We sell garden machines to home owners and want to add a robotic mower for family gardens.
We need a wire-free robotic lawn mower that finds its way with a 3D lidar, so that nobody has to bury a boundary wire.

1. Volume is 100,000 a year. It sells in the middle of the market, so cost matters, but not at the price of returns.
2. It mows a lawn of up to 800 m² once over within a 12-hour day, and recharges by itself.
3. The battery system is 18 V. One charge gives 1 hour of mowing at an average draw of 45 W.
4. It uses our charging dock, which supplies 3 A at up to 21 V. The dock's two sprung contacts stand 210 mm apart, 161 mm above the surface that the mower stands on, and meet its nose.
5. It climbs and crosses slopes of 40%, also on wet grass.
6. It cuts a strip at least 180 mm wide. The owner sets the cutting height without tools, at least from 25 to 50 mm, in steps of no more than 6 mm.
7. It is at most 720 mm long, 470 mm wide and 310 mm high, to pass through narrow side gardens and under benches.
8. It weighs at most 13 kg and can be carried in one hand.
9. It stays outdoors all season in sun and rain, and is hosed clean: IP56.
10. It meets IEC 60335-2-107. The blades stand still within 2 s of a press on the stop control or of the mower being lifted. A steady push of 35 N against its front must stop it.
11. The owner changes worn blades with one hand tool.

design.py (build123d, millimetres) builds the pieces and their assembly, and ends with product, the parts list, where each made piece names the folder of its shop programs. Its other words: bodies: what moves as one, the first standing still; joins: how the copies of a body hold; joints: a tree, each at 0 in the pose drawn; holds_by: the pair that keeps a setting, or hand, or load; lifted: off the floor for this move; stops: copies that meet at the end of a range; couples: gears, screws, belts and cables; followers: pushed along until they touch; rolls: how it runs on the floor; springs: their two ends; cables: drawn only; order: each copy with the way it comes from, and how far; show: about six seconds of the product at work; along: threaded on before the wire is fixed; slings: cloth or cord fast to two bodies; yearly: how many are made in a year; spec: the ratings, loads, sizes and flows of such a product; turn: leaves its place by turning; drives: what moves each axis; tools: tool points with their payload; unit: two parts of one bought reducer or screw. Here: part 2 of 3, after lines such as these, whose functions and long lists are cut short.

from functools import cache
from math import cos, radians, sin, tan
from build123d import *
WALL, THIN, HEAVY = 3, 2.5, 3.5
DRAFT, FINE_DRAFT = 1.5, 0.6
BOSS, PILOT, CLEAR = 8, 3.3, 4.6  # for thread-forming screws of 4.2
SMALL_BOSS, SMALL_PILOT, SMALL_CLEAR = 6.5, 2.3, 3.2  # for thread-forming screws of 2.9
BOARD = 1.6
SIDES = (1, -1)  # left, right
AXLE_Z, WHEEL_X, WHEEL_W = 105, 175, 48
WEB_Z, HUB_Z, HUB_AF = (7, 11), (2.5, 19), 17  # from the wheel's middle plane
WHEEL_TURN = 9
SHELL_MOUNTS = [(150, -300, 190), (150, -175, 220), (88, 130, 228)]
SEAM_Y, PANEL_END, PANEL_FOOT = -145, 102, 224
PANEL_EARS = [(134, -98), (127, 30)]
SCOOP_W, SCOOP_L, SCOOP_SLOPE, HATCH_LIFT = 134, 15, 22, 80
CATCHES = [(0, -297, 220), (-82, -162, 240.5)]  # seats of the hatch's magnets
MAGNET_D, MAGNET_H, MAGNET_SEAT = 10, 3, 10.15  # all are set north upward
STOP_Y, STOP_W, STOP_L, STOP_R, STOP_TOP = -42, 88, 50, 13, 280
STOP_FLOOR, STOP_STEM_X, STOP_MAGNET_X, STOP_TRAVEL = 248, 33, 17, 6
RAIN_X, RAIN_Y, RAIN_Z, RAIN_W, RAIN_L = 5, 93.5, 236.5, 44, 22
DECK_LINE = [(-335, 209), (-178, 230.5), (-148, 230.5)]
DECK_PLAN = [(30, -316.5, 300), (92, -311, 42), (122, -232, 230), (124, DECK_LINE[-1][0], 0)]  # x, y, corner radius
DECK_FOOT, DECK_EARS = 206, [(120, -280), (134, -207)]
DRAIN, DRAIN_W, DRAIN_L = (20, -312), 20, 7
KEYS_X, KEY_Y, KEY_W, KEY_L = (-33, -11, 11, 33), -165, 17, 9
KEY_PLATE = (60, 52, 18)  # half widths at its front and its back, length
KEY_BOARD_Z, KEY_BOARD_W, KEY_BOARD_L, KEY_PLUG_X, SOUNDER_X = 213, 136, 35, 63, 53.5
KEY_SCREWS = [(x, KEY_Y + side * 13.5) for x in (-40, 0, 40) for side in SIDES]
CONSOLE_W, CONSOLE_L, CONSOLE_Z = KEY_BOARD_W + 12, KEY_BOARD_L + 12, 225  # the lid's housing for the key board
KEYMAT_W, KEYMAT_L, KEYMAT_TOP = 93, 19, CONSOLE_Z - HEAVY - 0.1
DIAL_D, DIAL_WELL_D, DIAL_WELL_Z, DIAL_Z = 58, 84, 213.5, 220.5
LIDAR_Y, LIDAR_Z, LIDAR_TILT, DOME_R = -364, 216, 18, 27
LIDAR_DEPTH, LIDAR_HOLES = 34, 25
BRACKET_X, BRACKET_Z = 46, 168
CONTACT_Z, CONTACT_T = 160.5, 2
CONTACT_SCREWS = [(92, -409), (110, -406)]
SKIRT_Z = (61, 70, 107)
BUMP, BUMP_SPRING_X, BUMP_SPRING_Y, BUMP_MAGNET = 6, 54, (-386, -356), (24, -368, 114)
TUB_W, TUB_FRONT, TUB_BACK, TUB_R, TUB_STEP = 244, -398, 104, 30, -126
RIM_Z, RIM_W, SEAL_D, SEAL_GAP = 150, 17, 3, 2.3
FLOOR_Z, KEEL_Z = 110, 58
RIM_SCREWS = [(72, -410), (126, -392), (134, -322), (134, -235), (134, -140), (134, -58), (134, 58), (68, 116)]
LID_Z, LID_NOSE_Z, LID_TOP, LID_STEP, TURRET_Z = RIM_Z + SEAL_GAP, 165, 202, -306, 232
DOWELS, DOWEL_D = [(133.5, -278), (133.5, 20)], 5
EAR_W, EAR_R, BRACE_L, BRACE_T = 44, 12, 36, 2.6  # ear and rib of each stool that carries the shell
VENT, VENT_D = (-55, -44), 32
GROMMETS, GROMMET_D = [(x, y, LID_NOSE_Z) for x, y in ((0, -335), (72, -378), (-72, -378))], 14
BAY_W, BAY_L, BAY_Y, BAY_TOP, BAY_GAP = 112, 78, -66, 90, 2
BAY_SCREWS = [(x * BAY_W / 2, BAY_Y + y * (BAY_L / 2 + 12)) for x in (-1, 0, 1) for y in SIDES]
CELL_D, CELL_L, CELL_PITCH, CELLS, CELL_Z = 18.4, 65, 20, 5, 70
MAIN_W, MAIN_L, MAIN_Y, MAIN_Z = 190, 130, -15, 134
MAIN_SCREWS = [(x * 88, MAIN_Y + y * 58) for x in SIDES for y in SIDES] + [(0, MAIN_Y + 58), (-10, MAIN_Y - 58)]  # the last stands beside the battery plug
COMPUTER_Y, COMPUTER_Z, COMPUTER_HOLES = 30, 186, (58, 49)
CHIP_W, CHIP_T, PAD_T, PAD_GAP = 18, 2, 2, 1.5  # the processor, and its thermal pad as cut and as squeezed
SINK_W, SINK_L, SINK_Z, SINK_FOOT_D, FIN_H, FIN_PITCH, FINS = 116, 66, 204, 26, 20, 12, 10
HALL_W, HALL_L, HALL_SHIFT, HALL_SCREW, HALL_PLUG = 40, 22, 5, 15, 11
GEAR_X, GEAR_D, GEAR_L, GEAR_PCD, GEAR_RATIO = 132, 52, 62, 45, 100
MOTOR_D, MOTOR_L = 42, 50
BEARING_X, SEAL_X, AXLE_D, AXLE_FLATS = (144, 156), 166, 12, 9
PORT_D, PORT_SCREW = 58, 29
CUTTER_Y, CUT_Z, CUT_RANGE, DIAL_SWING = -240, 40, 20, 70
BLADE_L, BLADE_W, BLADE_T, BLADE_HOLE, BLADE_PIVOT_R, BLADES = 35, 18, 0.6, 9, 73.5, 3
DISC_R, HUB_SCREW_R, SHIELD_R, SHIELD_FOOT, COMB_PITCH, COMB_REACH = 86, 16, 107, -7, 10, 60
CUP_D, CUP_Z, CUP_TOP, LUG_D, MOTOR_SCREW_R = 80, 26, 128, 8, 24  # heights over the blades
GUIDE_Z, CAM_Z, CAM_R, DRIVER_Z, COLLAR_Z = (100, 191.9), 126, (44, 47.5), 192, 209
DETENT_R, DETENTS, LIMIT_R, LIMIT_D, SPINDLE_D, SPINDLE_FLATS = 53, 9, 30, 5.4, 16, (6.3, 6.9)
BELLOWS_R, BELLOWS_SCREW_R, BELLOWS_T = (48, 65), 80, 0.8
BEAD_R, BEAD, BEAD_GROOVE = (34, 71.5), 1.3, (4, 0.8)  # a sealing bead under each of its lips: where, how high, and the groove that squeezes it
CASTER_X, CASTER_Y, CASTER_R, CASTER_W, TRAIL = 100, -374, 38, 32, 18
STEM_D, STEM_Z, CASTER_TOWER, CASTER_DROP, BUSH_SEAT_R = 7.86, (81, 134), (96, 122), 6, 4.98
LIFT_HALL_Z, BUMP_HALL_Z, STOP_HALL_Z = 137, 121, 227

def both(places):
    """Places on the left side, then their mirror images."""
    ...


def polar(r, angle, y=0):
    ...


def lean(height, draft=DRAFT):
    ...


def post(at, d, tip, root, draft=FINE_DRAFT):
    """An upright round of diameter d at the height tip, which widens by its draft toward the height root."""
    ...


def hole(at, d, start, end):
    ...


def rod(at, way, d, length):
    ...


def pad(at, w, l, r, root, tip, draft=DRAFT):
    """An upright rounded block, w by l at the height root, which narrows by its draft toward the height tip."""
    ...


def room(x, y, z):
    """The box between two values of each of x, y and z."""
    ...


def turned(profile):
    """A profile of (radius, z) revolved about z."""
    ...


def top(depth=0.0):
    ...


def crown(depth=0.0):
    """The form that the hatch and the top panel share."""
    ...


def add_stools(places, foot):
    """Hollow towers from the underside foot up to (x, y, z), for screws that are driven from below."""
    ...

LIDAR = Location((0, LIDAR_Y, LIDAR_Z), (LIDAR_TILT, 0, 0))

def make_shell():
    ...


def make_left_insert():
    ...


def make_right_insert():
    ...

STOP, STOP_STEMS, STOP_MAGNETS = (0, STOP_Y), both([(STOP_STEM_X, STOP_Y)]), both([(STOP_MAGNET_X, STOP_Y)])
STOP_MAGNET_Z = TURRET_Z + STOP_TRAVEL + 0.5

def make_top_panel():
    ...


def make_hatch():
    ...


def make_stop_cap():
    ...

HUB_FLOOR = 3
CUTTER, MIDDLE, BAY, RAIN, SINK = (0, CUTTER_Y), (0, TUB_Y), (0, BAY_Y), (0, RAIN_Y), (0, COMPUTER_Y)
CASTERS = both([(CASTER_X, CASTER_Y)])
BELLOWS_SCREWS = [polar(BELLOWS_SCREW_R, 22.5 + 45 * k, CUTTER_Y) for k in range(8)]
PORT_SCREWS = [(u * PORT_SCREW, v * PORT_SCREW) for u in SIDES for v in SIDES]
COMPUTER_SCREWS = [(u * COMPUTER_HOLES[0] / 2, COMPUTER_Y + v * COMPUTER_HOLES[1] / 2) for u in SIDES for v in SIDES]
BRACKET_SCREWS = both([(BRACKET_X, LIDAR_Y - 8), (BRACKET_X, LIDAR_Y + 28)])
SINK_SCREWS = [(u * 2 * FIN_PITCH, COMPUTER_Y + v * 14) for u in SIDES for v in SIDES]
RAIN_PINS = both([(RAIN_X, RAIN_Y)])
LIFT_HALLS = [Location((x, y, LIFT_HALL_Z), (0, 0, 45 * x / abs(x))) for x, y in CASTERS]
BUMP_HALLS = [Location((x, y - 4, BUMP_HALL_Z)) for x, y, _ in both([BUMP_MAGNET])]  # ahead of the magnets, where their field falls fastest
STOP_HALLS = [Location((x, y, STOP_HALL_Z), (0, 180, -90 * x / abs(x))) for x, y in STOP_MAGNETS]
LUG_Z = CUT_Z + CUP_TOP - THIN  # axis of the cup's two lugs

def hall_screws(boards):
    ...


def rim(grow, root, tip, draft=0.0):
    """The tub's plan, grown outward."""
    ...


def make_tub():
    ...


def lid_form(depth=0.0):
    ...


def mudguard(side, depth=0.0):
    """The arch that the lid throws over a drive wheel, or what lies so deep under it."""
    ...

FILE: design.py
def stool_brace(x, y, z):
    """Under a stool of the shell, an ear that widens into the lid's flange, and a rib that ties the stool to the lid's wall."""
    inward = Location((x, y, 0), (0, 0, -90 if y > TUB_BACK else 180 if x > 0 else 0))
    ear = pad((EAR_W / 2 - EAR_R, EAR_W / 2 - EAR_R), EAR_W, EAR_W, EAR_R, LID_Z, LID_Z + HEAVY).rotate(Axis.Z, -45)
    rib = pad((BRACE_L / 2, 0), BRACE_L, BRACE_T, 0, LID_Z + HEAVY, min(z, LID_TOP) - 2, FINE_DRAFT)
    return inward * ear, inward * rib


def lid_pilots():
    """The blind screw holes that are cored from above."""
    return [hole(at, SMALL_PILOT, BRACKET_Z - 8.5, BRACKET_Z + 1) for at in BRACKET_SCREWS] + [hole(at, SMALL_PILOT, SINK_Z - 8, SINK_Z + 1) for at in SINK_SCREWS]


def key_holes(play, low, high):
    return [pad((x, KEY_Y), KEY_W + play, KEY_L + play, 2.6 + play / 2, high, low, 0) for x in KEYS_X]


STOP_BOSSES = [(p.position.X, p.position.Y) for p in hall_screws(STOP_HALLS)]


def lid_hollows():
    """What is cored from below: the detent's pocket and the blind screw holes."""
    pilots = [hole(at, SMALL_PILOT, STOP_HALL_Z - 1, STOP_HALL_Z + 9) for at in STOP_BOSSES] + [hole(at, SMALL_PILOT, KEY_BOARD_Z, KEY_BOARD_Z + 10.2) for at in KEY_SCREWS]
    return [hole((DETENT_R, CUTTER_Y), 6.3, 190, 211.5)] + pilots


@cache
def make_lid():
    flange, roof = LID_Z + HEAVY, LID_TOP - HEAVY
    with BuildPart() as lid:
        add([lid_form(), rim(RIM_W, LID_Z, flange, DRAFT)] + [solid for at in both(SHELL_MOUNTS) for solid in stool_brace(*at)])
        add([mudguard(side) for side in SIDES])
        add([lid_form(HEAVY)] + [mudguard(side, HEAVY) for side in SIDES], mode=Mode.SUBTRACT)
        add_stools(both(SHELL_MOUNTS), LID_Z)
        add([pad((0, y), TUB_W - 10, 2.4, 0, roof + 1, roof - 10) for y in (-120, -80, -8, 80)] + [pad((x, -55), 2.4, 270, 0, roof + 1, roof - 8) for x in (-80, 80)])
        # Bearing collar of the height driver, with an O-ring's recess; pocket of the detent; peg that ends the dial's travel
        add([post(CUTTER, 24, end, roof + 1, 1) for end in (DRIVER_Z + 4, COLLAR_Z)] + [post((DETENT_R, CUTTER_Y), 11, end, roof + 1, 1) for end in (DRIVER_Z + 4.5, 214)])
        add(post((-LIMIT_R, CUTTER_Y), LIMIT_D, DRIVER_Z + 0.5, roof + 1, 1))
        add([hole(CUTTER, SPINDLE_D + 0.5, DRIVER_Z, COLLAR_Z), hole(CUTTER, SPINDLE_D + 3.2, COLLAR_Z - 2.8, COLLAR_Z)], mode=Mode.SUBTRACT)
        # The key board hangs inside; a fence places the keymat, whose keys stand through the console's roof; a port lets the sounder be heard
        add([post(at, SMALL_BOSS, KEY_BOARD_Z + BOARD, CONSOLE_Z - 1) for at in KEY_SCREWS])
        fence = KEYMAT_TOP - 4
        add(pad((0, KEY_Y), KEYMAT_W + 4, KEYMAT_L + 4, 6, CONSOLE_Z - 1, fence) - pad((0, KEY_Y), KEYMAT_W + 0.5, KEYMAT_L + 0.5, 4.2, fence, CONSOLE_Z))
        add(key_holes(1, CONSOLE_Z - HEAVY - 1, CONSOLE_Z + 1) + [hole((SOUNDER_X, KEY_Y), 4, CONSOLE_Z - HEAVY - 1, CONSOLE_Z + 1)], mode=Mode.SUBTRACT)
        # A cup on the rear tower keeps the rain between its two pins
        add(pad(RAIN, RAIN_W - 3, RAIN_L - 3, 5, RAIN_Z, RAIN_Z + THIN, 1) - pad(RAIN, RAIN_W - 6, RAIN_L - 6, 3.5, RAIN_Z + THIN, RAIN_Z, 10))
        add([hole(at, SMALL_CLEAR, RAIN_Z - 5, RAIN_Z + 1) for at in RAIN_PINS], mode=Mode.SUBTRACT)
        # Collar for the heat sink's foot, with an O-ring's recess, and its four bosses
        add([post(SINK, SINK_FOOT_D + 10, SINK_Z, LID_TOP - 1)] + [post(at, SMALL_BOSS, end, LID_TOP - 1) for at in SINK_SCREWS for end in (SINK_Z, SINK_Z - 10)])
        add([hole(SINK, SINK_FOOT_D + 0.4, roof - 1, SINK_Z), hole(SINK, SINK_FOOT_D + 5, SINK_Z - 1.5, SINK_Z)], mode=Mode.SUBTRACT)
        # Bosses of the stop sensors, the computer, the lidar's bracket and the contacts
        add([post(at, SMALL_BOSS, end, TURRET_Z - 1.5) for at in STOP_BOSSES for end in (STOP_HALL_Z, RAIN_Z + THIN)])
        add([post(at, SMALL_BOSS, COMPUTER_Z + BOARD, roof + 1) for at in COMPUTER_SCREWS] + [post(at, SMALL_BOSS, end, LID_NOSE_Z - 1) for at in BRACKET_SCREWS for end in (BRACKET_Z, BRACKET_Z - 11)])
        add([post(at, SMALL_BOSS, CONTACT_Z, flange - 1) for at in both(CONTACT_SCREWS)])
        add([hole(at, SMALL_PILOT, COMPUTER_Z, roof) for at in COMPUTER_SCREWS] + lid_pilots(), mode=Mode.SUBTRACT)
        add([hole(at, SMALL_PILOT, LID_Z - 1, CONTACT_Z + 1) for at in both(CONTACT_SCREWS)] + [hole(at, CLEAR, LID_Z - 1, flange + 1) for at in both(RIM_SCREWS)], mode=Mode.SUBTRACT)
        add([hole(at, GROMMET_D, LID_NOSE_Z - 5, LID_NOSE_Z + 1) for at in GROMMETS] + [hole(VENT, VENT_D, roof - 1, LID_TOP + 1)] + lid_hollows(), mode=Mode.SUBTRACT)
        # A hole and a slot for the tub's dowels
        with BuildSketch(Plane.XY.offset(LID_Z)):
            with Locations(DOWELS[0]):
                Circle(DOWEL_D / 2 + 0.1)
            with Locations(DOWELS[1]):
                SlotOverall(DOWEL_D + 3, DOWEL_D + 0.2, rotation=90)
        extrude(amount=HEAVY, mode=Mode.SUBTRACT)
    return lid.part


BAY_COVER = (BAY_W + 22, BAY_L + 37)


@cache
def make_battery_cover():
    top = KEEL_Z - BAY_GAP
    with BuildPart() as cover:
        add(pad(BAY, *BAY_COVER, 8, top, top - WALL))
        add([hole(at, BOSS, top, KEEL_Z) for at in BAY_SCREWS] + [pad((0, BAY_Y + side * 23), BAY_W - 8, 2.4, 0, top, KEEL_Z, 0) for side in SIDES])
        add(pad(BAY, BAY_W + 2, BAY_L + 2, 4, top, KEEL_Z - 0.6, 0) - pad(BAY, BAY_W - 3, BAY_L - 3, 2, top, KEEL_Z, 0))  # places the gasket
        add([pad((x, BAY_Y), 2, BAY_L + 12, 0, top - WALL, top - WALL - 5) for x in range(-60, 61, 24)])
        add([hole(at, CLEAR, top - 4, KEEL_Z + 1) for at in BAY_SCREWS], mode=Mode.SUBTRACT)
    return cover.part


# Closed-cell sponge, squeezed by a third
GASKET_OUTSIDE, GASKET_INSIDE, GASKET_T = (BAY_W + 14, BAY_L + 14, 10), (BAY_W + 2, BAY_L + 2, 4), 3


@cache
def make_battery_gasket():
    with BuildPart() as gasket:
        with BuildSketch():
            RectangleRounded(*GASKET_OUTSIDE)
            RectangleRounded(*GASKET_INSIDE, mode=Mode.SUBTRACT)
        extrude(amount=GASKET_T)
    return gasket.part


CELLS_X = [CELL_PITCH * (k - CELLS // 2) for k in range(CELLS)]
HOLDER_T = 8


@cache
def make_cell_holder():
    """A comb of five rings; its y is up in the mower."""
    low, high, half = KEEL_Z - CELL_Z, BAY_TOP - CELL_Z, BAY_W / 2 - 1
    with BuildPart() as holder:
        add([post((x, 0), CELL_D + 3.6, HOLDER_T, 0) for x in CELLS_X])
        add([pad((0, y), 2 * half - 2, 2.6, 0, 0, HOLDER_T, FINE_DRAFT) for y in (low + 1.3, -low - 1.3)])
        add([pad((side * (half - 1.2), (low + high) / 2), 2.4, high - low, 0, 0, HOLDER_T, FINE_DRAFT) for side in SIDES])
        add([post((x, 0), CELL_D + 0.35, -0.5, HOLDER_T + 1, 0.7) for x in CELLS_X], mode=Mode.SUBTRACT)
    return holder.part


STRIP_W, STRIP_T, LINK_L, CELL_TAB_L = 8, 0.3, 28, 20


def strip(length):
    with BuildPart() as piece:
        with BuildSketch():
            RectangleRounded(length, STRIP_W, 1)
        extrude(amount=STRIP_T)
    return piece.part


@cache
def make_cell_link():
    return strip(LINK_L)


@cache
def make_cell_tab():
    return strip(CELL_TAB_L)


@cache
def cast_bracket():
    """The lidar's die-cast seat, which also spreads its heat."""
    foot, centre = BRACKET_Z, (0, LIDAR_Y + 10)
    with BuildPart() as bracket:
        add(pad(centre, 70, 66, 6, foot, foot + 35, 3) - LIDAR * room((-60, 60), (-60, 60), (-LIDAR_DEPTH, 20)))
        add([pad((x - 5 * x / abs(x), y), 21, 11, 4, foot, foot + THIN, 3) for x, y in BRACKET_SCREWS])
        add(bracket_hollow(), mode=Mode.SUBTRACT)
        add([post(at, 3.3, foot + 4, foot - 1, 3) for at in BRACKET_SCREWS] + [post(GROMMETS[0], GROMMET_D, foot + 30, foot, 3)], mode=Mode.SUBTRACT)
    return bracket.part


@cache
def make_bracket():
    with BuildPart() as bracket:
        add(cast_bracket())
        add([LIDAR * hole((x * LIDAR_HOLES, y * LIDAR_HOLES), 3, -LIDAR_DEPTH - 7, -LIDAR_DEPTH + 1) for x in SIDES for y in SIDES], mode=Mode.SUBTRACT)
    return bracket.part


def bracket_hollow(depth=4.5):
    return pad((0, LIDAR_Y + 10), 70 - depth, 66 - depth, 4, LID_NOSE_Z + 2, LID_NOSE_Z + 38, 3) - LIDAR * room((-60, 60), (-60, 60), (-LIDAR_DEPTH - depth, 20))


CHIP_Z = COMPUTER_Z + BOARD + CHIP_T


def sink_hollow():
    return post(SINK, SINK_FOOT_D - 2 * HEAVY - 1, CHIP_Z + PAD_GAP + 4, SINK_Z + WALL + FIN_H + 1, 3)


@cache
def make_heat_sink():
    """Its fins stand in the open air between lid and shell; its foot reaches through the lid to the processor."""
    base = SINK_Z + WALL
    with BuildPart() as sink:
        add([pad(SINK, SINK_W, SINK_L, 3, SINK_Z, base, 3), post(SINK, SINK_FOOT_D - 0.7, CHIP_Z + PAD_GAP, SINK_Z, 1.5)])
        add([pad((FIN_PITCH * (k - (FINS - 1) / 2), COMPUTER_Y), 2.9, SINK_L - 6, 0, base, base + FIN_H, 2) for k in range(FINS)])
        fillet([edge for wire in sink.faces().filter_by(lambda face: abs(face.center().Z - base) < 0.01)[0].inner_wires() for edge in wire.edges()], 0.8)
        add([sink_hollow()] + [post(at, SMALL_CLEAR, SINK_Z - 0.5, base + 1, 4) for at in SINK_SCREWS], mode=Mode.SUBTRACT)
    return sink.part


# ---------------------------------------------------------------- Control deck and height mechanism


def under_deck(depth=0.0):
    """All that lies under the deck's floor, or so much deeper."""
    line = [(y, z - depth) for y, z in DECK_LINE[:-1]] + [(-100, DECK_LINE[-1][1] - depth)]
    return Solid.extrude(Face(Wire.make_polygon([(-200, y, z) for y, z in line + [(-100, 150), (line[0][0], 150)]])), (400, 0, 0))


def dial_well(depth=0.0):
    return post(CUTTER, DIAL_WELL_D - 2 + 2 * depth, DIAL_WELL_Z - depth, 232, 4)


def deck_wall(grow, root, tip):
    """An upright prism on the deck's plan, grown outward at the height root, which narrows toward the height tip."""
    corners = [(-x, y, r) for x, y, r in DECK_PLAN[::-1]] + DECK_PLAN
    with BuildSketch(Plane.XY.offset(root)) as plan:
        Polygon(*[(x, y) for x, y, _ in corners], align=None)
        for x, y, r in corners[1:-1]:
            fillet(plan.vertices().sort_by_distance((x, y))[0], r)
        offset(amount=grow, kind=Kind.INTERSECTION)
    return extrude(plan.sketch, dir=(0, 0, tip - root), amount=abs(tip - root), taper=0.7, mode=Mode.PRIVATE)


def catch_hollows():
    rear = CATCHES[1]
    return [hole(at, MAGNET_SEAT, at[2] - 14, at[2] - 1.5) for at in CATCHES] + [pad(rear, 15, 11.5, 2, rear[2] - 14, rear[2] - 1.5 - MAGNET_H)]


def console_notch():
    return pad((0, DECK_LINE[-1][0]), CONSOLE_W + 4, 16, 0, DECK_FOOT - 1, CONSOLE_Z + 1.5, 3)


@cache
def make_deck():
    back, shelf = DECK_LINE[-1]
    with BuildPart() as deck:
        add(deck_wall(3.3, DECK_FOOT, 260) & top(HEAVY + 0.5))
        # The hatch rests on the rear wall, on either side of the finger scoop
        add([deck_wall(3.3, DECK_FOOT, 260) & room((side * (SCOOP_W / 2 + 2), side * 104), (back - 1, back + 5), (235, 260)) for side in SIDES])
        add(room((-123, 123), (back - 1.5, back + 5), (235, 270)) - crown(THIN), mode=Mode.SUBTRACT)
        add([deck_wall(0.5, 262, 205) - under_deck(), deck_wall(0.6, DECK_FOOT - 1, 235) & under_deck(THIN)], mode=Mode.SUBTRACT)
        # Well of the dial, with a tick for each height
        add(dial_well(THIN) & under_deck(THIN / 2))
        add([dial_well(), hole(CUTTER, DIAL_D + 1.4, 205, 220)], mode=Mode.SUBTRACT)
        ticks = [room((32, 39), (-0.6, 0.6), (DIAL_WELL_Z - 0.4, DIAL_WELL_Z + 1)).rotate(Axis.Z, 90 + a).translate((0, CUTTER_Y, 0)) for a in DETENT_ANGLES]
        add(ticks + key_holes(1.6, shelf - 4, shelf + 1), mode=Mode.SUBTRACT)
        # The keys lie in a smooth, sunk plate
        with BuildSketch(Plane((0, KEY_Y, shelf))):
            wide, narrow, length = KEY_PLATE
            Polygon((-wide, -length / 2), (wide, -length / 2), (narrow, length / 2), (-narrow, length / 2), align=None)
        extrude(amount=-0.4, mode=Mode.SUBTRACT)
        # Two slots at the floor's low edge drain the rain that comes in round the hatch
        add([pad(at, DRAIN_W, DRAIN_L, 3, DECK_FOOT, DIAL_WELL_Z + 2, 0) for at in both([DRAIN])], mode=Mode.SUBTRACT)
        # A notch for the lid's console; seats of the two catch magnets; ears
        add(console_notch(), mode=Mode.SUBTRACT)
        front, rear = CATCHES
        add([post(front, 14.5, front[2], front[2] - 7.5, 1), pad(rear, 20, 16, 2, shelf - 1, rear[2])])
        add(catch_hollows(), mode=Mode.SUBTRACT)
        for x, y in both(DECK_EARS):
            add(pad((x - 10 * x / abs(x), y), 32, 13, 3, DECK_FOOT, DECK_FOOT + WALL) - deck_wall(1.8, 200, 215))
            add(hole((x, y), CLEAR, DECK_FOOT - 1, DECK_FOOT + 4), mode=Mode.SUBTRACT)
    return deck.part


DETENT_ANGLES = [DIAL_SWING * (2 * k / (DETENTS - 1) - 1) for k in range(DETENTS)]


def keymat_hollow(depth=0.0):
    return pad((0, KEY_Y), KEYMAT_W - 4 + 2 * depth, KEYMAT_L - 4 + 2 * depth, 2 + depth, KEY_BOARD_Z, KEYMAT_TOP - 1 + depth, 0)


@cache
def make_keymat():
    """A silicone sheet with four keys. The key board presses its skirt up, and the bead on it seals under the console's roof."""
    foot, keys = KEY_BOARD_Z + BOARD, (0, KEY_Y)
    with BuildPart() as mat:
        add(pad(keys, KEYMAT_W, KEYMAT_L, 4, foot, KEYMAT_TOP, 0))
        add(keymat_hollow(), mode=Mode.SUBTRACT)
        add(pad(keys, KEYMAT_W - 0.6, KEYMAT_L - 0.6, 3.7, KEYMAT_TOP, KEYMAT_TOP + 0.7, 0) - pad(keys, KEYMAT_W - 3.4, KEYMAT_L - 3.4, 2.3, KEYMAT_TOP, CONSOLE_Z, 0))
        add([pad((x, KEY_Y), KEY_W, KEY_L, 2.6, KEYMAT_TOP, DECK_LINE[-1][1] + 0.8, 1) for x in KEYS_X] + [hole((x, KEY_Y), 4, foot + 5.2, KEYMAT_TOP) for x in KEYS_X])
    return mat.part


@cache
def make_dial():
    under, grip = DIAL_Z - THIN, DIAL_Z + 13
    with BuildPart() as dial:
        add([post((0, 0), DIAL_D - 0.6, DIAL_Z, DIAL_WELL_Z - 2, 2), pad((0, 0), 18, 52, 5, DIAL_Z - 1, grip, 4)])
        fillet(dial.edges().group_by(Axis.Z)[-1], 2)
        add(dial_hollow(THIN), mode=Mode.SUBTRACT)
        add(room((-0.6, 0.6), (12, 21), (grip - 0.4, grip + 1)), mode=Mode.SUBTRACT)  # pointer
        # Socket for the driver's spindle, and the boss of its screw
        socket = post((0, 0), SPINDLE_D + 4.2, COLLAR_Z + 0.3, grip, 0.5) - spindle_end(0.1, COLLAR_Z, grip + 1)
        add([socket & (dial_hollow(THIN / 2) + hole((0, 0), 30, COLLAR_Z, under - 1)), post((0, 0), 7.5, under - 1, grip - 1)])
        add(post((0, 0), PILOT - 0.1, grip - THIN, under - 2, 0.5), mode=Mode.SUBTRACT)
    return dial.part


def dial_hollow(depth):
    return post((0, 0), DIAL_D - 0.6 - 2 * depth, DIAL_Z - depth, DIAL_WELL_Z - 3, 2) + pad((0, 0), 18.3 - 2 * depth, 52.3 - 2 * depth, 5.3 - depth, DIAL_Z - WALL, DIAL_Z + 13 - depth, 4)


def spindle_end(grow, low, high):
    """The spindle's end, which narrows upward; its two flats are unequal, so that the dial goes on one way only."""
    taper = lean(high - low, FINE_DRAFT)
    cone = post((0, 0), SPINDLE_D + 2 * grow - 2 * taper, high, low)
    return cone.cut(*[pad((side * (flat + 10 + grow - taper), 0), 20, 20, 0, high + 0.5, low - 0.5, FINE_DRAFT) for side, flat in zip(SIDES, SPINDLE_FLATS)])


POST_W, POST_TOP = 18, DRIVER_Z + 5.5  # of each of the cam's two driving posts


@cache
def make_driver():
    """Turns the cam from the dial; the detent's ball drops into its ring of holes."""
    face, end = DRIVER_Z + WALL, DIAL_Z - THIN - 1
    with BuildPart() as driver:
        with BuildSketch(Plane.XY.offset(DRIVER_Z)):
            Circle(DETENT_R + 6)
            with Locations(*[polar(DETENT_R, a) for a in DETENT_ANGLES]):
                Circle(1.8, mode=Mode.SUBTRACT)
            with BuildLine(mode=Mode.PRIVATE) as limit:
                CenterArc((0, 0), LIMIT_R, 180 - DIAL_SWING, 2 * DIAL_SWING)
            SlotArc(limit.edge(), LIMIT_D + 0.4, mode=Mode.SUBTRACT)
        extrude(amount=WALL)
        add(ring(2 * CAM_R[0] - 2, 2 * CAM_R[1] - 0.4, DRIVER_Z - 1, face + 1) & room((-POST_W / 2 - 0.2, POST_W / 2 + 0.2), (-60, 60), (DRIVER_Z - 2, face + 2)), mode=Mode.SUBTRACT)
        add([hole((0, 0), 23, face, DRIVER_Z + 3.8), post((0, 0), SPINDLE_D, COLLAR_Z + 0.2, face, 0.5), spindle_end(0, COLLAR_Z + 0.2, end)])
        add([post((0, 0), 9.2, end - THIN, DRIVER_Z - 1, 1), hole((0, 0), CLEAR, end - 4, end + 1)], mode=Mode.SUBTRACT)
    return driver.part


def cam_bore():
    return post((0, 0), 2 * CAM_R[0] - 1.2, POST_TOP + 1, CAM_Z - 1, 0.5)


@cache
def make_cam():
    """A sleeve with two helical ramps, on which the lugs of the motor cup ride. At each height they rest in level seats, so that the cutter's weight doesn't turn it."""
    reach, rate, seat = 84, CUT_RANGE / DIAL_SWING, LUG_D / 2 + 0.04
    middle, shoulder = LUG_Z - seat, DRIVER_Z + WALL
    posts = pad((0, 0), POST_W + 2 * lean(DRIVER_Z - CAM_Z, FINE_DRAFT), 120, 0, CAM_Z, 202, FINE_DRAFT)
    with BuildPart() as cam:
        add(post((0, 0), 2 * CAM_R[1] - 1.2, shoulder, CAM_Z, 0.5))
        add(cam_bore(), mode=Mode.SUBTRACT)
        for turn in (0, 180):
            for a in (reach * k / 6 for k in range(-6, 7)):
                with BuildSketch(Plane.XZ.rotated((0, 0, turn + a))):
                    Polygon((40, middle - rate * a), (52, middle - rate * a), (52, 200), (40, 200), align=None)
            add(loft(mode=Mode.PRIVATE) - posts, mode=Mode.SUBTRACT)
        add([rod((0, 0, LUG_Z - rate * a - 0.01), (*polar(1, turn + a), 0), 2 * seat, 52) for turn in (0, 180) for a in DETENT_ANGLES], mode=Mode.SUBTRACT)
        # The posts are pointed, to find their slots in the driver
        inner, outer = CAM_R[0] - 0.5, CAM_R[1] - 0.6
        tips = turned([(inner, shoulder), (outer, shoulder), (outer - 0.9, POST_TOP), (inner + 0.9, POST_TOP)])
        add(tips & pad((0, 0), POST_W - 0.2, 120, 0, shoulder, POST_TOP + 1, 35))
    return cam.part


# ---------------------------------------------------------------- Cutter: z = 0 at the blades

STATOR_SCREWS, SHIELD_SCREWS = ([polar(MOTOR_SCREW_R, a) for a in angles] for angles in ((0, 180), (45, 135, 225, 315)))
MOTOR_SCREWS = STATOR_SCREWS + SHIELD_SCREWS
HUB_SCREWS = [polar(HUB_SCREW_R, 30 + k * 360 / BLADES) for k in range(BLADES)]
BLADE_ANGLES = [90 + k * 360 / BLADES for k in range(BLADES)]
DISC_Z, SHAFT_END = 5, 10  # the disc's underside, and the end of the motor's shaft

SCREW_SEAL_DEPTH, SHAFT_D, PILOT_R, PILOT_H = 1.2, 10, 9, 1.6
SHIELD_TOP = CUP_Z - BELLOWS_T


def cup_slot():
    return pad((0, CUP_D / 2 - 2), 18, 18, 0, CUP_TOP + 1, 58, 3.5)


@cache
def make_cup():
    floor, axis = CUP_Z + WALL, CUP_TOP - THIN
    foot = CUP_D - 2 * lean(CUP_TOP - CUP_Z, 0.5)
    with BuildPart() as cup:
        add(post((0, 0), foot, CUP_Z, CUP_TOP, 0.5))
        with BuildSketch(Plane.YZ):
            with Locations((0, axis)):
                Circle(LUG_D / 2)
                Rectangle(LUG_D, 8, align=(Align.CENTER, Align.MIN), mode=Mode.SUBTRACT)
                Rectangle(LUG_D, THIN, align=(Align.CENTER, Align.MIN))
        extrude(amount=CAM_R[1] + 1.5, both=True)
        add([post((0, 0), foot - 2 * WALL, floor, CUP_TOP + 1, 0.5), cup_slot()], mode=Mode.SUBTRACT)
        add([room((side * 41, side * 47), (-1.5, 1.5), (axis - 0.4, CUP_TOP + 1)) for side in SIDES], mode=Mode.SUBTRACT)
        # Two ribs clock the motor by its lead outlet, and keep the leads off its rotor
        add([pad((side * 4.7, -34.9), 2.5, 5, 0, floor - 1, 80, FINE_DRAFT) for side in SIDES])
        # Seat of the lip seal behind a bead, in a spigot for the shield; the bore of the motor's pilot; an O-ring's recess round each screw
        add(post((0, 0), 28, CUP_Z - 7, CUP_Z + 1, 1))
        add(turned([(0, CUP_Z - 7), (11.3, CUP_Z - 7), (10.8, CUP_Z - 6.2), (11, CUP_Z - 5.6), (11, floor - PILOT_H), (PILOT_R, floor - PILOT_H), (PILOT_R, floor - 0.4), (PILOT_R + 0.4, floor), (0, floor)]), mode=Mode.SUBTRACT)
        add([hole(at, 4.5, CUP_Z - 1, floor) + hole(at, 8.3, floor - SCREW_SEAL_DEPTH, floor + 1) for at in MOTOR_SCREWS], mode=Mode.SUBTRACT)
    return cup.part


def shield_form(depth=0.0):
    foot, top = SHIELD_FOOT - depth, SHIELD_TOP - depth
    return turned([(0, foot), (SHIELD_R - depth, foot), (SHIELD_R - 1.5 - depth, 15 - depth / 3), (SHIELD_R - 9 - depth / 2, top - 2), (56, top), (0, top)])


def comb_slots():
    """Slots at the front and the back of the shield's rim, by which the grass comes in upright and the clippings leave."""
    slot = pad((SHIELD_R, 0), 24, 11.5, 0, SHIELD_FOOT - 1, 10, 5)
    return [slot.rotate(Axis.Z, way + a) for way in (90, 270) for a in range(-COMB_REACH, COMB_REACH + 1, COMB_PITCH)]


def bead_groove(r, face):
    wide, deep = BEAD_GROOVE
    return ring(2 * r - wide, 2 * r + wide, face - deep, face)


@cache
def make_shield():
    """A bowl round the disc, whose rim reaches below the blades and their screws."""
    under = SHIELD_TOP - WALL
    with BuildPart() as shield:
        add([shield_form(), hole((0, 0), 61, CUP_Z - 2, CUP_Z)])
        add([shield_form(WALL), *comb_slots()], mode=Mode.SUBTRACT)
        add([pad((82, 0), 32, 2, 0, CUP_Z - 4, CUP_Z + 1).rotate(Axis.Z, a) for a in range(0, 360, 30)])
        # A rib backs the groove for the bellows' lower bead
        r = BEAD_R[0]
        add(turned([(r - 1.1, under + 0.5), (r - 0.9, under - 5), (r + 0.9, under - 5), (r + 1.1, under + 0.5)]))
        add(bead_groove(r, SHIELD_TOP), mode=Mode.SUBTRACT)
        add([hole((0, 0), 28.6, 15, 30)] + [hole(at, 4.5, 15, 30) for at in SHIELD_SCREWS] + [hole(at, 9, 15, 30) for at in STATOR_SCREWS], mode=Mode.SUBTRACT)
    return shield.part


def bellows_line():
    """The middle of the bellows' wall, from its lip under the cup to its flange under the tub."""
    low, high = CUP_Z - BELLOWS_T / 2, FLOOR_Z - CUT_Z - BELLOWS_T / 2
    small, large = BELLOWS_R
    folds = [(large - 1 if k % 2 else small + 1, low + (high - low - 6) * k / 5) for k in range(1, 6)]
    return [(BEAD_R[0] - 2.5, low), (small, low), *folds, (large - 1, high), (BEAD_R[1] + 3, high)]


@cache
def make_bellows():
    """Thin and soft (50 Shore A): 2 N stretch it to the lowest cut, and the cutter weighs 8 N."""
    line = bellows_line()
    with BuildPart() as bellows:
        with BuildSketch(Plane.XZ):
            with BuildLine():
                FilletPolyline(*line, radius=1.6)
                offset(amount=BELLOWS_T / 2, side=Side.BOTH, kind=Kind.ARC)
            make_face()
            for r, (_, z) in zip(BEAD_R, (line[0], line[-1])):
                with BuildLine():
                    bead = ThreePointArc((r - BEAD, z), (r, z - BELLOWS_T / 2 - BEAD), (r + BEAD, z))
                    Line(bead @ 1, bead @ 0)
                make_face()
        revolve(axis=Axis.Z)
    return bellows.part


RING_EAR_D = 12


@cache
def make_bellows_ring():
    face, r = FLOOR_Z - BELLOWS_T, BEAD_R[1]
    foot, screws = face - WALL, [(x, y - CUTTER_Y) for x, y in BELLOWS_SCREWS]
    with BuildPart() as clamp:
        add([ring(2 * BELLOWS_R[1] + 2, 2 * r + 10, foot, face)] + [hole(at, RING_EAR_D, foot, face) for at in screws] + [hole(at, 9, face, FLOOR_Z) for at in screws])
        # A deep rib backs the groove for the bellows' upper bead
        add(turned([(r - 1.3, foot), (r - 1.1, foot - 7), (r + 1.1, foot - 7), (r + 1.3, foot)]))
        add([bead_groove(r, face)] + [hole(at, CLEAR, 100, 112) for at in screws], mode=Mode.SUBTRACT)
    return clamp.part


def blade_shaft(grow, low, high):
    """The 8 mm end of the motor's shaft, with its flat."""
    return hole((0, 0), 8 + 2 * grow, low, high) - room((3 + grow, 6), (-5, 5), (low - 1, high + 1))


@cache
def cast_hub():
    face = DISC_Z + WALL
    with BuildPart() as hub:
        add(turned([(0, face), (7, face), (7.2, face - 2.5), (8.9, face - 2.5), (9.1, face), (21.5, face), (21.2, face + 5), (8, face + 5), (7.6, face + 10), (0, face + 10)]))
        add([post((0, 0), 13, SHAFT_END - 0.4, face - 3, 4), post((0, 0), 4.6, face + 11, face, 3)], mode=Mode.SUBTRACT)
    return hub.part


@cache
def make_hub():
    face = DISC_Z + WALL
    with BuildPart() as hub:
        add(cast_hub())
        add([blade_shaft(0.03, face, face + 11)] + [hole(at, 4, face - 1, face + 6) for at in HUB_SCREWS], mode=Mode.SUBTRACT)
    return hub.part


@cache
def make_disc():
    face, pivots = DISC_Z + WALL, [polar(BLADE_PIVOT_R, a) for a in BLADE_ANGLES]
    with BuildPart() as disc:
        add(turned([(9.2, DISC_Z), (26, DISC_Z), (40, DISC_Z + 4), (56, DISC_Z + 4), (66, DISC_Z), (DISC_R - 3, DISC_Z), (DISC_R - 2.8, 2), (DISC_R, 2), (DISC_R - 0.6, face), (66.6, face), (56.6, face + 4), (39.4, face + 4), (25.4, face), (9.2, face)]))
        add([post(at, 10.5, BLADE_T + 0.5, DISC_Z + 1, 2) for at in pivots] + [post(at, 10.5, face + 2, face - 1, 2) for at in pivots])
        add([hole(at, 5, 0, face + 3) for at in pivots] + [hole(at, 4.5, 0, face + 1) for at in HUB_SCREWS], mode=Mode.SUBTRACT)
    return disc.part


BEVEL, BLADE_BORE = 20, 5.7


@cache
def make_blade():
    """The common 35 x 18 blade of robotic mowers, ground along both long edges."""
    with BuildPart() as blade:
        with BuildSketch():
            with Locations((BLADE_L / 2 - BLADE_HOLE, 0)):
                RectangleRounded(BLADE_L, BLADE_W, 0.5)
            Circle(BLADE_BORE / 2, mode=Mode.SUBTRACT)
        extrude(amount=BLADE_T)
        for side in SIDES:
            with BuildSketch(Plane.YZ):
                Polygon((side * BLADE_W / 2, 0.05), (side * (BLADE_W / 2 - 3), 0.05 + 3 * tan(radians(BEVEL))), (side * BLADE_W / 2, 2), align=None)
            extrude(amount=BLADE_L, both=True, mode=Mode.SUBTRACT)
    return blade.part


BLADE_SCREW = [(0, 3), (4, 3), (4.7, 2.2), (4.7, 0), (2.7, 0), (2.7, -1.1), (1.5, -1.1), (1.5, -2.6), (2, -2.6), (2, -8), (0, -8)]


@cache
def make_blade_screw():
    with BuildPart() as screw:
        add(turned(BLADE_SCREW))
        with BuildSketch(Plane.XY.offset(3)):
            RegularPolygon(1.5, 6, major_radius=False)
        extrude(amount=-2, mode=Mode.SUBTRACT)
    return screw.part


@cache
def make_blade_stator():
    foot, bore, pilot = CUP_Z + WALL, SHAFT_D / 2 + 0.3, PILOT_R - 0.1
    tip = foot - PILOT_H + 0.2
    with BuildPart() as stator:
        add(turned([(bore, tip), (pilot - 0.3, tip), (pilot, tip + 0.3), (pilot, foot), (32, foot), (32, foot + 8), (13, foot + 8), (13, foot + 14), (24, foot + 14), (24, foot + 39), (bore, foot + 39)]))
        add(pad((0, -33), 6.4, 5, 0, foot + 8, foot, 0))  # lead outlet
        # Its fixed cover keeps the loop of the leads off the rotor
        add(turned([(30, foot + 8), (31, foot + 8), (31, foot + 47), (28, foot + 50), (0, foot + 50), (0, foot + 49), (27.5, foot + 49), (30, foot + 46.5)]))
        add([room((15, 25), (-1.2, 1.2), (foot + 13, foot + 40)).rotate(Axis.Z, a) for a in range(0, 360, 30)], mode=Mode.SUBTRACT)
        add([hole(at, 4, foot - 1, foot + 7) for at in MOTOR_SCREWS], mode=Mode.SUBTRACT)
    return stator.part


@cache
def make_blade_rotor():
    foot, shoulder = CUP_Z + WALL, DISC_Z + WALL + 10
    with BuildPart() as rotor:
        add([turned([(0, shoulder), (SHAFT_D / 2, shoulder), (SHAFT_D / 2, foot + 43), (24.5, foot + 43), (24.5, foot + 11), (29, foot + 11), (29, foot + 45), (27, foot + 47), (0, foot + 47)]), blade_shaft(0, SHAFT_END, shoulder)])
        add(hole((0, 0), 4, SHAFT_END - 1, SHAFT_END + 13), mode=Mode.SUBTRACT)
    return rotor.part


# ---------------------------------------------------------------- Drive units: z points outward from the gearbox's face

GEAR_SCREWS = [polar(GEAR_PCD / 2, a) for a in (0, 90, 180, 270)]
BEARING_Z, SEAL_Z = [x - GEAR_X for x in BEARING_X], SEAL_X - GEAR_X
HUB_SEAT, AXLE_END = (WHEEL_X + z - GEAR_X for z in (HUB_Z[0] - 0.5, HUB_Z[1] - HUB_FLOOR))  # the flats run out clear of the hub
TANG_W, TANG_END, COLLAR_D = 6, 9, 17


MOUNT_END, SEAT_R, SEAL_R, SHOULDER_R = SEAL_Z + 7, 13.995, 14.98, 12.3
SHOULDER_Z = (BEARING_Z[0] + 8, BEARING_Z[1])
REGISTER_R, REGISTER_Z = 16.015, 2.3  # takes the gearbox's 32 mm pilot, and centres its tang in the axle's slot
GRIP_R, GRIP_L = 17, 13  # the boss's end runs true with the seats


def gear_screw_holes():
    return [post(at, 4.3, 4, -0.5, 4) for at in GEAR_SCREWS]


@cache
def cast_mount():
    """Carries the gear motor inside and the axle's two bearings and seal outside; as cast, with stock in its seats and its register."""
    low, high = SHOULDER_Z
    with BuildPart() as mount:
        add([pad((0, 0), 72, 72, 7, 0, 4, 3), post((0, 0), 34.6, MOUNT_END, 3, 1)])
        add(turned([(GEAR_D / 2 + 0.1, 1), (GEAR_D / 2 + 0.45, -5), (PORT_D / 2 - 0.8, -5), (PORT_D / 2 - 0.3, -4.2), (PORT_D / 2 - 0.05, 1)]))
        for a in (45, 135, 225, 315):
            with BuildSketch(Plane.XZ.rotated((0, 0, a))):
                Polygon((16, 3), (34, 3), (34, 5), (16, 26), align=None)
            web = extrude(amount=3, both=True, mode=Mode.PRIVATE)
            add(web & pad((25, 0), 30, 3.2, 0, 3, 27).rotate(Axis.Z, a))
        add(turned([(0, -1), (15.75, -1), (15.55, REGISTER_Z), (14.8, REGISTER_Z), (14.4, low - 9), (13.75, low - 9), (13.35, low - 0.3), (SHOULDER_R + 0.1, low - 0.3), (SHOULDER_R, (low + high) / 2), (SHOULDER_R + 0.1, high + 0.3),
                    (13.3, high + 0.3), (13.75, SEAL_Z + 0.3), (14.35, SEAL_Z + 0.3), (14.7, MOUNT_END), (0, MOUNT_END)]), mode=Mode.SUBTRACT)
        add(gear_screw_holes() + [post(at, 4.4, -0.5, 5, 4) for at in PORT_SCREWS], mode=Mode.SUBTRACT)
    return mount.part


@cache
def make_mount():
    low, high = SHOULDER_Z
    with BuildPart() as mount:
        add(cast_mount())
        add(ring(2 * GRIP_R, 2 * GRIP_R + 4, MOUNT_END - GRIP_L, MOUNT_END), mode=Mode.SUBTRACT)
        add(turned([(0, 0), (REGISTER_R + 0.5, 0), (REGISTER_R, 0.5), (REGISTER_R, REGISTER_Z), (0, REGISTER_Z)]), mode=Mode.SUBTRACT)
        add(turned([(0, low - 9), (SEAT_R + 0.3, low - 9), (SEAT_R, low - 8.5), (SEAT_R, low), (0, low)]), mode=Mode.SUBTRACT)
        add(turned([(0, high), (SEAT_R, high), (SEAT_R, SEAL_Z - 0.5), (SEAT_R + 0.3, SEAL_Z), (SEAL_R, SEAL_Z), (SEAL_R, MOUNT_END - 0.7), (SEAL_R + 0.4, MOUNT_END), (0, MOUNT_END)]), mode=Mode.SUBTRACT)
    return mount.part


AXLE_Z0, AXLE_Z1, AXLE_THREAD = 2.5, AXLE_END, 16
AXLE_FIT = AXLE_D + 0.01  # m5, for the turning inner rings
AXLE_GROOVES = (11.5, (BEARING_Z[0], BEARING_Z[1] + 8), 1.1)  # relief at the collar, and groove for a circlip DIN 471


@cache
def make_axle():
    (d, grooves, w), r, collar = AXLE_GROOVES, AXLE_FIT / 2, COLLAR_D / 2
    drilled = AXLE_Z1 - AXLE_THREAD - 4
    with BuildPart() as axle:
        add(turned([(0, AXLE_Z0), (collar - 0.5, AXLE_Z0), (collar, AXLE_Z0 + 0.5), (collar, grooves[0]), (r, grooves[0]), (r, AXLE_Z1 - 0.7), (r - 0.7, AXLE_Z1), (3.3, AXLE_Z1), (3, AXLE_Z1 - 0.3),
                    (3, AXLE_Z1 - AXLE_THREAD), (2.5, AXLE_Z1 - AXLE_THREAD), (2.5, drilled), (0, drilled - 0.9)]))
        add([ring(d, 14, z, z + w) for z in grooves] + [room((-TANG_W / 2 - 0.05, TANG_W / 2 + 0.05), (-10, 10), (0, TANG_END + 0.5))], mode=Mode.SUBTRACT)
        add([room((side * AXLE_FLATS / 2, side * 8), (-8, 8), (HUB_SEAT, AXLE_END)) for side in SIDES], mode=Mode.SUBTRACT)
    return axle.part


def ring(bore, outside, low, high):
    return turned([(bore / 2, low), (outside / 2, low), (outside / 2, high), (bore / 2, high)])


@cache
def make_gear_case():
    r = GEAR_D / 2
    with BuildPart() as case:
        add(turned([(6.1, 2), (16, 2), (16, 0), (r, 0), (r, 6 - GEAR_L), (r - 4, -GEAR_L), (5, -GEAR_L), (5, 5 - GEAR_L), (20, 5 - GEAR_L), (20, -18), (6.1, -18)]))
        add([hole(at, 4, -10, 1) for at in GEAR_SCREWS], mode=Mode.SUBTRACT)
    return case.part


@cache
def make_gear_output():
    """The planet stages and the output shaft with its tang."""
    with BuildPart() as output:
        add(turned([(0, TANG_END), (6, TANG_END), (6, -18.5), (19.5, -18.5), (19.5, 5.5 - GEAR_L), (4.6, 5.5 - GEAR_L), (4.6, 15 - GEAR_L), (0, 15 - GEAR_L)]))
        add([room((side * TANG_W / 2, side * 8), (-8, 8), (2.2, TANG_END + 1)) for side in SIDES], mode=Mode.SUBTRACT)
    return output.part


@cache
def make_wheel_stator():
    face, end, r = -GEAR_L, -GEAR_L - MOTOR_L, MOTOR_D / 2
    with BuildPart() as stator:
        add(turned([(2.6, face), (r, face), (r, end + 1.5), (r - 1.5, end), (0, end), (0, end + 7), (2.6, end + 7), (2.6, end + 12), (11.4, end + 12), (11.4, face - 6), (2.6, face - 6)]))
    return stator.part


@cache
def make_wheel_rotor():
    """The magnet rotor with the first sun pinion."""
    face, end = -GEAR_L, -GEAR_L - MOTOR_L
    with BuildPart() as rotor:
        add(turned([(0, face + 14), (4.4, face + 14), (4.4, face + 5.5), (2.5, face + 5.5), (2.5, face - 6.5), (11, face - 6.5), (11, end + 12.5), (2.5, end + 12.5), (2.5, end + 8), (0, end + 8)]))
    return rotor.part


# ---------------------------------------------------------------- Casters: about the swivel axis

FORK_X, FORK_TOP = CASTER_W / 2 + 1.5, 82
FORK_SIDE = [(-12, FORK_TOP), (-12, FORK_TOP - 3), (TRAIL - 8, CASTER_R - 3), (TRAIL - 4, CASTER_R - 8), (TRAIL + 4, CASTER_R - 8), (TRAIL + 8, CASTER_R - 3), (TRAIL + 9.5, FORK_TOP - 3), (TRAIL + 9.5, FORK_TOP)]


def fork_front(depth=0.0):
    """The fork seen from the front, or what lies so deep inside it."""
    x, top = FORK_X + 3.8 - depth, FORK_TOP - depth
    section = Face(Wire.make_polygon([(-x - 0.3, -40, 25), (x + 0.3, -40, 25), (x - 0.6, -40, top), (-x + 0.6, -40, top)]))
    return Solid.extrude(section.fillet_2d(6 - depth, section.vertices().group_by(Axis.Z)[-1]), (0, 80, 0))


@cache
def make_fork():
    with BuildPart() as fork:
        with BuildSketch(Plane.YZ):
            Polygon(*FORK_SIDE, align=None)
        extrude(amount=30, both=True)
        add(fork_front(), mode=Mode.INTERSECT)
        add(fork_front(3.6), mode=Mode.SUBTRACT)
        add([post((0, 0), 14.5, CASTER_TOWER[0] - 1, FORK_TOP - 1, 1)] + [pad((x, 14), 2.2, 18, 0, FORK_TOP - 1, FORK_TOP + 7) for x in (-4, 4)])
        add([make_stem(), rod((-30, TRAIL, CASTER_R), (1, 0, 0), 6.2, 60)], mode=Mode.SUBTRACT)
    return fork.part


STEM_NECK = (86, 89)  # keys the stem in the fork
STEM_GROOVE = (7, CASTER_TOWER[1] + 1 + CASTER_DROP, 0.95)  # for an E-clip DIN 6799


def stem_profile():
    (low, high), r = STEM_Z, STEM_D / 2
    return [(0, low), (r - 0.5, low), (r, low + 0.5), (r, high - 0.5), (r - 0.5, high), (2.55, high), (2.55, high - 3), (0, high - 3)]


@cache
def make_stem():
    d, z, w = STEM_GROOVE
    with BuildPart() as stem:
        add(turned(stem_profile()))
        add([ring(d, 10, z, z + w), ring(d, 10, *STEM_NECK)], mode=Mode.SUBTRACT)
    return stem.part


@cache
def make_caster_wheel():
    half = CASTER_W / 2
    side = [(3.1, 0), (3.28, half + 1), (6, half + 1), (6.3, 1.5), (CASTER_R - 3.6, 1.5), (CASTER_R - 4, half - 4), (CASTER_R - 4.4, half), (CASTER_R - 2.4, half), (CASTER_R - 0.6, half - 4)]
    with BuildPart() as wheel:
        add(turned(side + [(CASTER_R, 0)] + [(r, -z) for r, z in side[:0:-1]]))
        add([pad((20, 0), 30, 2.2, 0, 0, way * (half - 5), 1).rotate(Axis.Z, a) for a in range(0, 360, 60) for way in SIDES])
    return wheel.part


PIN_GRIP = 2 * (FORK_X + 4.1) + 0.2
PIN_L = 47
CASTER_PIN = [(0, 2), (4.3, 2), (4.8, 1.5), (4.8, 0), (3, 0), (3, 0.5 - PIN_L), (2.5, -PIN_L), (0, -PIN_L)]


@cache
def make_caster_pin():
    with BuildPart() as pin:
        add(turned(CASTER_PIN))
        add(ring(5, 8, -PIN_GRIP - 0.75, -PIN_GRIP), mode=Mode.SUBTRACT)
    return pin.part


# ---------------------------------------------------------------- Boards and springs


def bare_board(w, l, centre, holes):
    with BuildPart() as board:
        with BuildSketch():
            with Locations(centre):
                RectangleRounded(w, l, 2)
            with Locations(*holes):
                Circle(SMALL_CLEAR / 2, mode=Mode.SUBTRACT)
        extrude(amount=BOARD)
    return board.part


@cache
def make_main_board():
    return bare_board(MAIN_W, MAIN_L, (0, 0), [(x, y - MAIN_Y) for x, y in MAIN_SCREWS])


@cache
def make_key_board():
    return bare_board(KEY_BOARD_W, KEY_BOARD_L, (0, 0), [(x, y - KEY_Y) for x, y in KEY_SCREWS])


@cache
def make_hall_board():
    return bare_board(HALL_W, HALL_L, (0, HALL_SHIFT), both([(HALL_SCREW, 0)]))


# wire, outside diameter, active coils, free length, fitted length
BUMP_SPRING = (0.8, 8, 12, 40, BUMP_SPRING_Y[1] - BUMP_SPRING_Y[0])
STOP_SPRING = (0.7, 10.5, 7, 38, STOP_TOP - STOP_FLOOR - 2 * THIN)
DETENT_SPRING = (0.7, 5.8, 7, 17, 12)


def coil(wire, outside, coils, free, fitted):
    with BuildPart() as spring:
        add(ring(outside - 2 * wire, outside, 0, fitted))
    return spring.part


@cache
def make_bump_spring():
    return coil(*BUMP_SPRING)


@cache
def make_stop_spring():
    return coil(*STOP_SPRING)


@cache
def make_detent_spring():
    return coil(*DETENT_SPRING)


# ---------------------------------------------------------------- Standard parts


@cache
def make_screw(d, length, head, high, tapping=False):
    tip = [(d / 2, 0.8 * d - length), (d / 10, -length)] if tapping else [(d / 2, 0.5 - length), (d / 2 - 0.5, -length)]
    with BuildPart() as screw:
        add(turned([(0, high), (0.32 * head, high), (head / 2, 0.55 * high), (head / 2, 0), (d / 2, 0), *tip, (0, -length)]))
        add([room((-a * d, a * d), (-b * d, b * d), (0.35 * high, high + 1)) for a, b in ((0.5, 0.1), (0.1, 0.5))], mode=Mode.SUBTRACT)
    return screw.part


@cache
def make_ring(bore, outside, high):
    with BuildPart() as piece:
        add(ring(bore, outside, 0, high) if bore else hole((0, 0), outside, 0, high))
    return piece.part


@cache
def make_clip(groove, outside, high, mouth):
    with BuildPart() as clip:
        add(ring(groove, outside, 0, high))
        add(room((0, outside), (-mouth / 2, mouth / 2), (-1, high + 1)), mode=Mode.SUBTRACT)
    return clip.part


@cache
def make_turned(*profile):
    with BuildPart() as piece:
        add(turned(profile))
    return piece.part


def make_lip_seal(bore, outside):
    r, big = bore / 2, outside / 2
    return make_turned((r + 1, 0), (big, 0), (big, 7), (big - 1.5, 7), (big - 1.5, 1.5), (r + 2, 1.5), (r + 2, 6), (r, 6), (r, 4.5), (r + 1, 3))


LUG_T, LUG_REACH, LUG_BEND = 0.75, 9, 4.6  # of a ring terminal


@cache
def make_grommet():
    """Slit on one side, so that it is put round a finished lead; its hole lets the lead's plug through."""
    r = GROMMET_D / 2
    with BuildPart() as grommet:
        add(turned([(1.6, 2), (r + 2, 2), (r + 2, 0), (r + 0.55, 0), (r + 0.55, -HEAVY), (r + 1.3, -HEAVY), (r - 1.5, -9), (1.6, -9)]))
    return grommet.part


@cache
def make_vent():
    """The chassis breathes through it, also the air that the bellows moves when the cutting height is set."""
    r = VENT_D / 2
    with BuildPart() as vent:
        add(turned([(0, 4), (r + 1, 4), (r + 2, 3), (r + 2, 0), (r, 0), (r, -HEAVY), (r + 0.5, -HEAVY), (r - 0.5, -7), (r - 2.5, -7), (r - 2.5, 2), (0, 2)]))
    return vent.part


@cache
def make_ring_terminal(angled=False):
    barrel = ((LUG_BEND + 1.65, 0, 0), (0, 0, 1)) if angled else ((4.2, 0, 1.65), (1, 0, 0))
    with BuildPart() as terminal:
        add([hole((0, 0), 5.7, 0, LUG_T), room((0, LUG_BEND + 0.6), (-1.4, 1.4), (0, LUG_T)), rod(*barrel, 3.3, LUG_REACH - 4.2)])
        add([hole((0, 0), 3.2, -1, 2), rod(*barrel, 1.8, LUG_REACH)], mode=Mode.SUBTRACT)
    return terminal.part


@cache
def make_nut(d, flats, high):
    with BuildPart() as nut:
        with BuildSketch():
            RegularPolygon(flats / 2, 6, major_radius=False)
            Circle(d / 2, mode=Mode.SUBTRACT)
        extrude(amount=high)
    return nut.part


@cache
def make_thermal_pad():
    with BuildPart() as thermal_pad:
        add(pad((0, 0), CHIP_W, CHIP_W, 0, 0, PAD_T, 0))
    return thermal_pad.part


@cache
def make_o_ring(bore, cord):
    with BuildPart() as o_ring:
        Torus((bore + cord) / 2, cord / 2)
    return o_ring.part


@cache
def make_ball():
    with BuildPart() as ball:
        Sphere(3)
    return ball.part


@cache
def make_rim_seal():
    with BuildPart() as seal:
        path = rim(2.5, 0, 1).faces().sort_by(Axis.Z)[0].outer_wire()
        with BuildSketch(Plane(path @ 0, z_dir=path % 0)):
            Circle(SEAL_D / 2)
        sweep(path=path)
    return seal.part


@cache
def make_computer():
    """A single-board computer, hung with its processor upward and its sockets downward."""
    with BuildPart() as computer:
        add([pad((0, 0), 85, 56, 3, 0, BOARD, 0), pad((0, 0), CHIP_W, CHIP_W, 0, BOARD, BOARD + CHIP_T, 0), room((33, 41), (-14, 14), (-7, 0)), room((-41, -33), (-10, 10), (-3, 0))])
        add([hole((x, y - COMPUTER_Y), SMALL_CLEAR, -1, 3) for x, y in COMPUTER_SCREWS], mode=Mode.SUBTRACT)
    return computer.part


@cache
def make_protection_board():
    with BuildPart() as board:
        add([pad((0, 0), 70, 54, 2, 0, 1.2, 0)] + [room((x - 3, x + 3), (-3, 3), (1.2, 3.4)) for x in (-15, -5, 5, 15)] + [room((-7, 7), (21, 27), (1.2, 6))])
    return board.part


# ---------------------------------------------------------------- Places


def at(x, y, z, turn=0.0):
    return Location((x, y, z), (0, 0, turn))


def inverted(x, y, z):
    return Location((x, y, z), (180, 0, 0))


def facing(point, way):
    return Plane(point, z_dir=way).location


DRIVES = [Location((side * GEAR_X, 0, AXLE_Z), (0, side * 90, 0)) for side in SIDES]
AXLES = [drive * at(0, 0, 0, side * (90 + WHEEL_TURN)) for side, drive in zip(SIDES, DRIVES)]
WHEELS = [axle * at(0, 0, WHEEL_X - GEAR_X) for axle in AXLES]
DECK, SPINDLE = at(0, CUTTER_Y, CUT_Z), at(0, CUTTER_Y, 0)
BLADE_PLACES = [DECK * at(*polar(BLADE_PIVOT_R, a), 0, a) for a in BLADE_ANGLES]
SWIVELS = [at(x, y, 0) for x, y in CASTERS]
CASTER_AXLES = [Location((x, y + TRAIL, CASTER_R), (0, 90, 0)) for x, y in CASTERS]
HALLS = LIFT_HALLS + BUMP_HALLS + STOP_HALLS
CONTACT_LUGS = [at(x, y, CONTACT_Z + CONTACT_T, 90 + 70 * side) for side, (x, y) in zip(SIDES, both(CONTACT_SCREWS[:1]))]
RAIN_LUGS = [inverted(x, y, RAIN_Z - HEAVY) * at(0, 0, 0, 90 - 90 * side) for side, (x, y) in zip(SIDES, RAIN_PINS)]
CELL_WAYS = [1, -1, 1, -1, 1]  # where each cell's plus points along y
CELL_PLACES = [facing((x, BAY_Y - way * CELL_L / 2, CELL_Z), (0, way, 0)) for x, way in zip(CELLS_X, CELL_WAYS)]
CELL_SHOULDER = CELL_L - 1.2
BALL_Z, SPRING_Z = DRIVER_Z + WALL + 2.4, (SKIRT_Z[2] - THIN / 2, STOP_FLOOR + THIN)
GUIDE_FOOT, PACK_TOP = SKIRT_Z[2] - THIN - 0.1, 2 * CELL_Z - KEEL_Z

if __name__ == "__main__":
    screw, long_screw, small_screw = make_screw(4.2, 13, 8, 3.49, True), make_screw(4.2, 16, 8, 3.49, True), make_screw(2.9, 9.5, 5.5, 2.41, True)
    m4x8, m4x12 = make_screw(4, 8, 8, 3.1), make_screw(4, 12, 8, 3.1)
    magnet, sealing_washer = make_ring(0, MAGNET_D, MAGNET_H), make_ring(4.5, 7, 1)
    bush = make_turned((4.02, 0), (7.5, 0), (7.5, 1), (5, 1), (5, 10), (4.02, 10))
    cell = make_turned((0, 0), (8.8, 0), (CELL_D / 2, 0.5), (CELL_D / 2, CELL_SHOULDER - 0.5), (8.8, CELL_SHOULDER), (3.3, CELL_SHOULDER), (3.3, CELL_L), (0, CELL_L))
    assembly = Compound(children=[
        Location() * make_tub(),  # Tub-1
        Location() * make_lid(),  # Lid-1
        at(0, 0, RIM_Z + SEAL_GAP / 2) * make_rim_seal(),  # Rim seal-1
        *[at(x, y, LID_Z + HEAVY) * screw for x, y in both(RIM_SCREWS)],  # Lid screw
        *[at(*place) * make_grommet() for place in GROMMETS],  # Grommet
        at(*VENT, LID_TOP) * make_vent(),  # Vent plug-1
        at(SOUNDER_X, KEY_Y, CONSOLE_Z) * make_ring(0, 10, 0.3),  # Sound membrane-1
        Location() * make_shell(),  # Shell-1
        *[inverted(x, y, z - WALL) * screw for x, y, z in both(SHELL_MOUNTS)],  # Shell screw
        Location() * make_left_insert(),  # Left insert-1
        Location() * make_right_insert(),  # Right insert-1
        Location() * make_top_panel(),  # Top panel-1
        *[inverted(x, y, PANEL_FOOT - (THIN if y < 0 else 0)) * long_screw for x, y in both(PANEL_EARS)],  # Panel screw
        *[at(x, y, RAIN_Z) * make_ring(3.1, 6.4, 1) for x, y in RAIN_PINS],  # Rain pin seal
        *[at(x, y, RAIN_Z + 1) * make_screw(3, 10, 5.6, 2.4) for x, y in RAIN_PINS],  # Rain pin
        *[lug * make_ring_terminal(angled=True) for lug in RAIN_LUGS],  # Rain terminal
        *[lug * at(0, 0, LUG_T) * make_nut(3, 5.5, 2.4) for lug in RAIN_LUGS],  # Rain nut
        Location() * make_stop_cap(),  # Stop cap-1
        *[at(x, y, SPRING_Z[1]) * make_stop_spring() for x, y in STOP_STEMS],  # Stop spring
        *[inverted(x, y, STOP_FLOOR - 6) * make_ring(4.3, 12, 1) for x, y in STOP_STEMS],  # Stop washer
        *[inverted(x, y, STOP_FLOOR - 7) * screw for x, y in STOP_STEMS],  # Stop screw
        *[at(x, y, STOP_MAGNET_Z) * magnet for x, y in STOP_MAGNETS],  # Stop magnet
        Location() * make_deck(),  # Deck-1
        *[inverted(x, y, DECK_FOOT) * screw for x, y in both(DECK_EARS)],  # Deck screw
        Location() * make_keymat(),  # Keymat-1
        at(0, KEY_Y, KEY_BOARD_Z) * make_key_board(),  # Key board-1
        *[inverted(x, y, KEY_BOARD_Z) * small_screw for x, y in KEY_SCREWS],  # Key board screw
        Location() * make_hatch(),  # Hatch-1
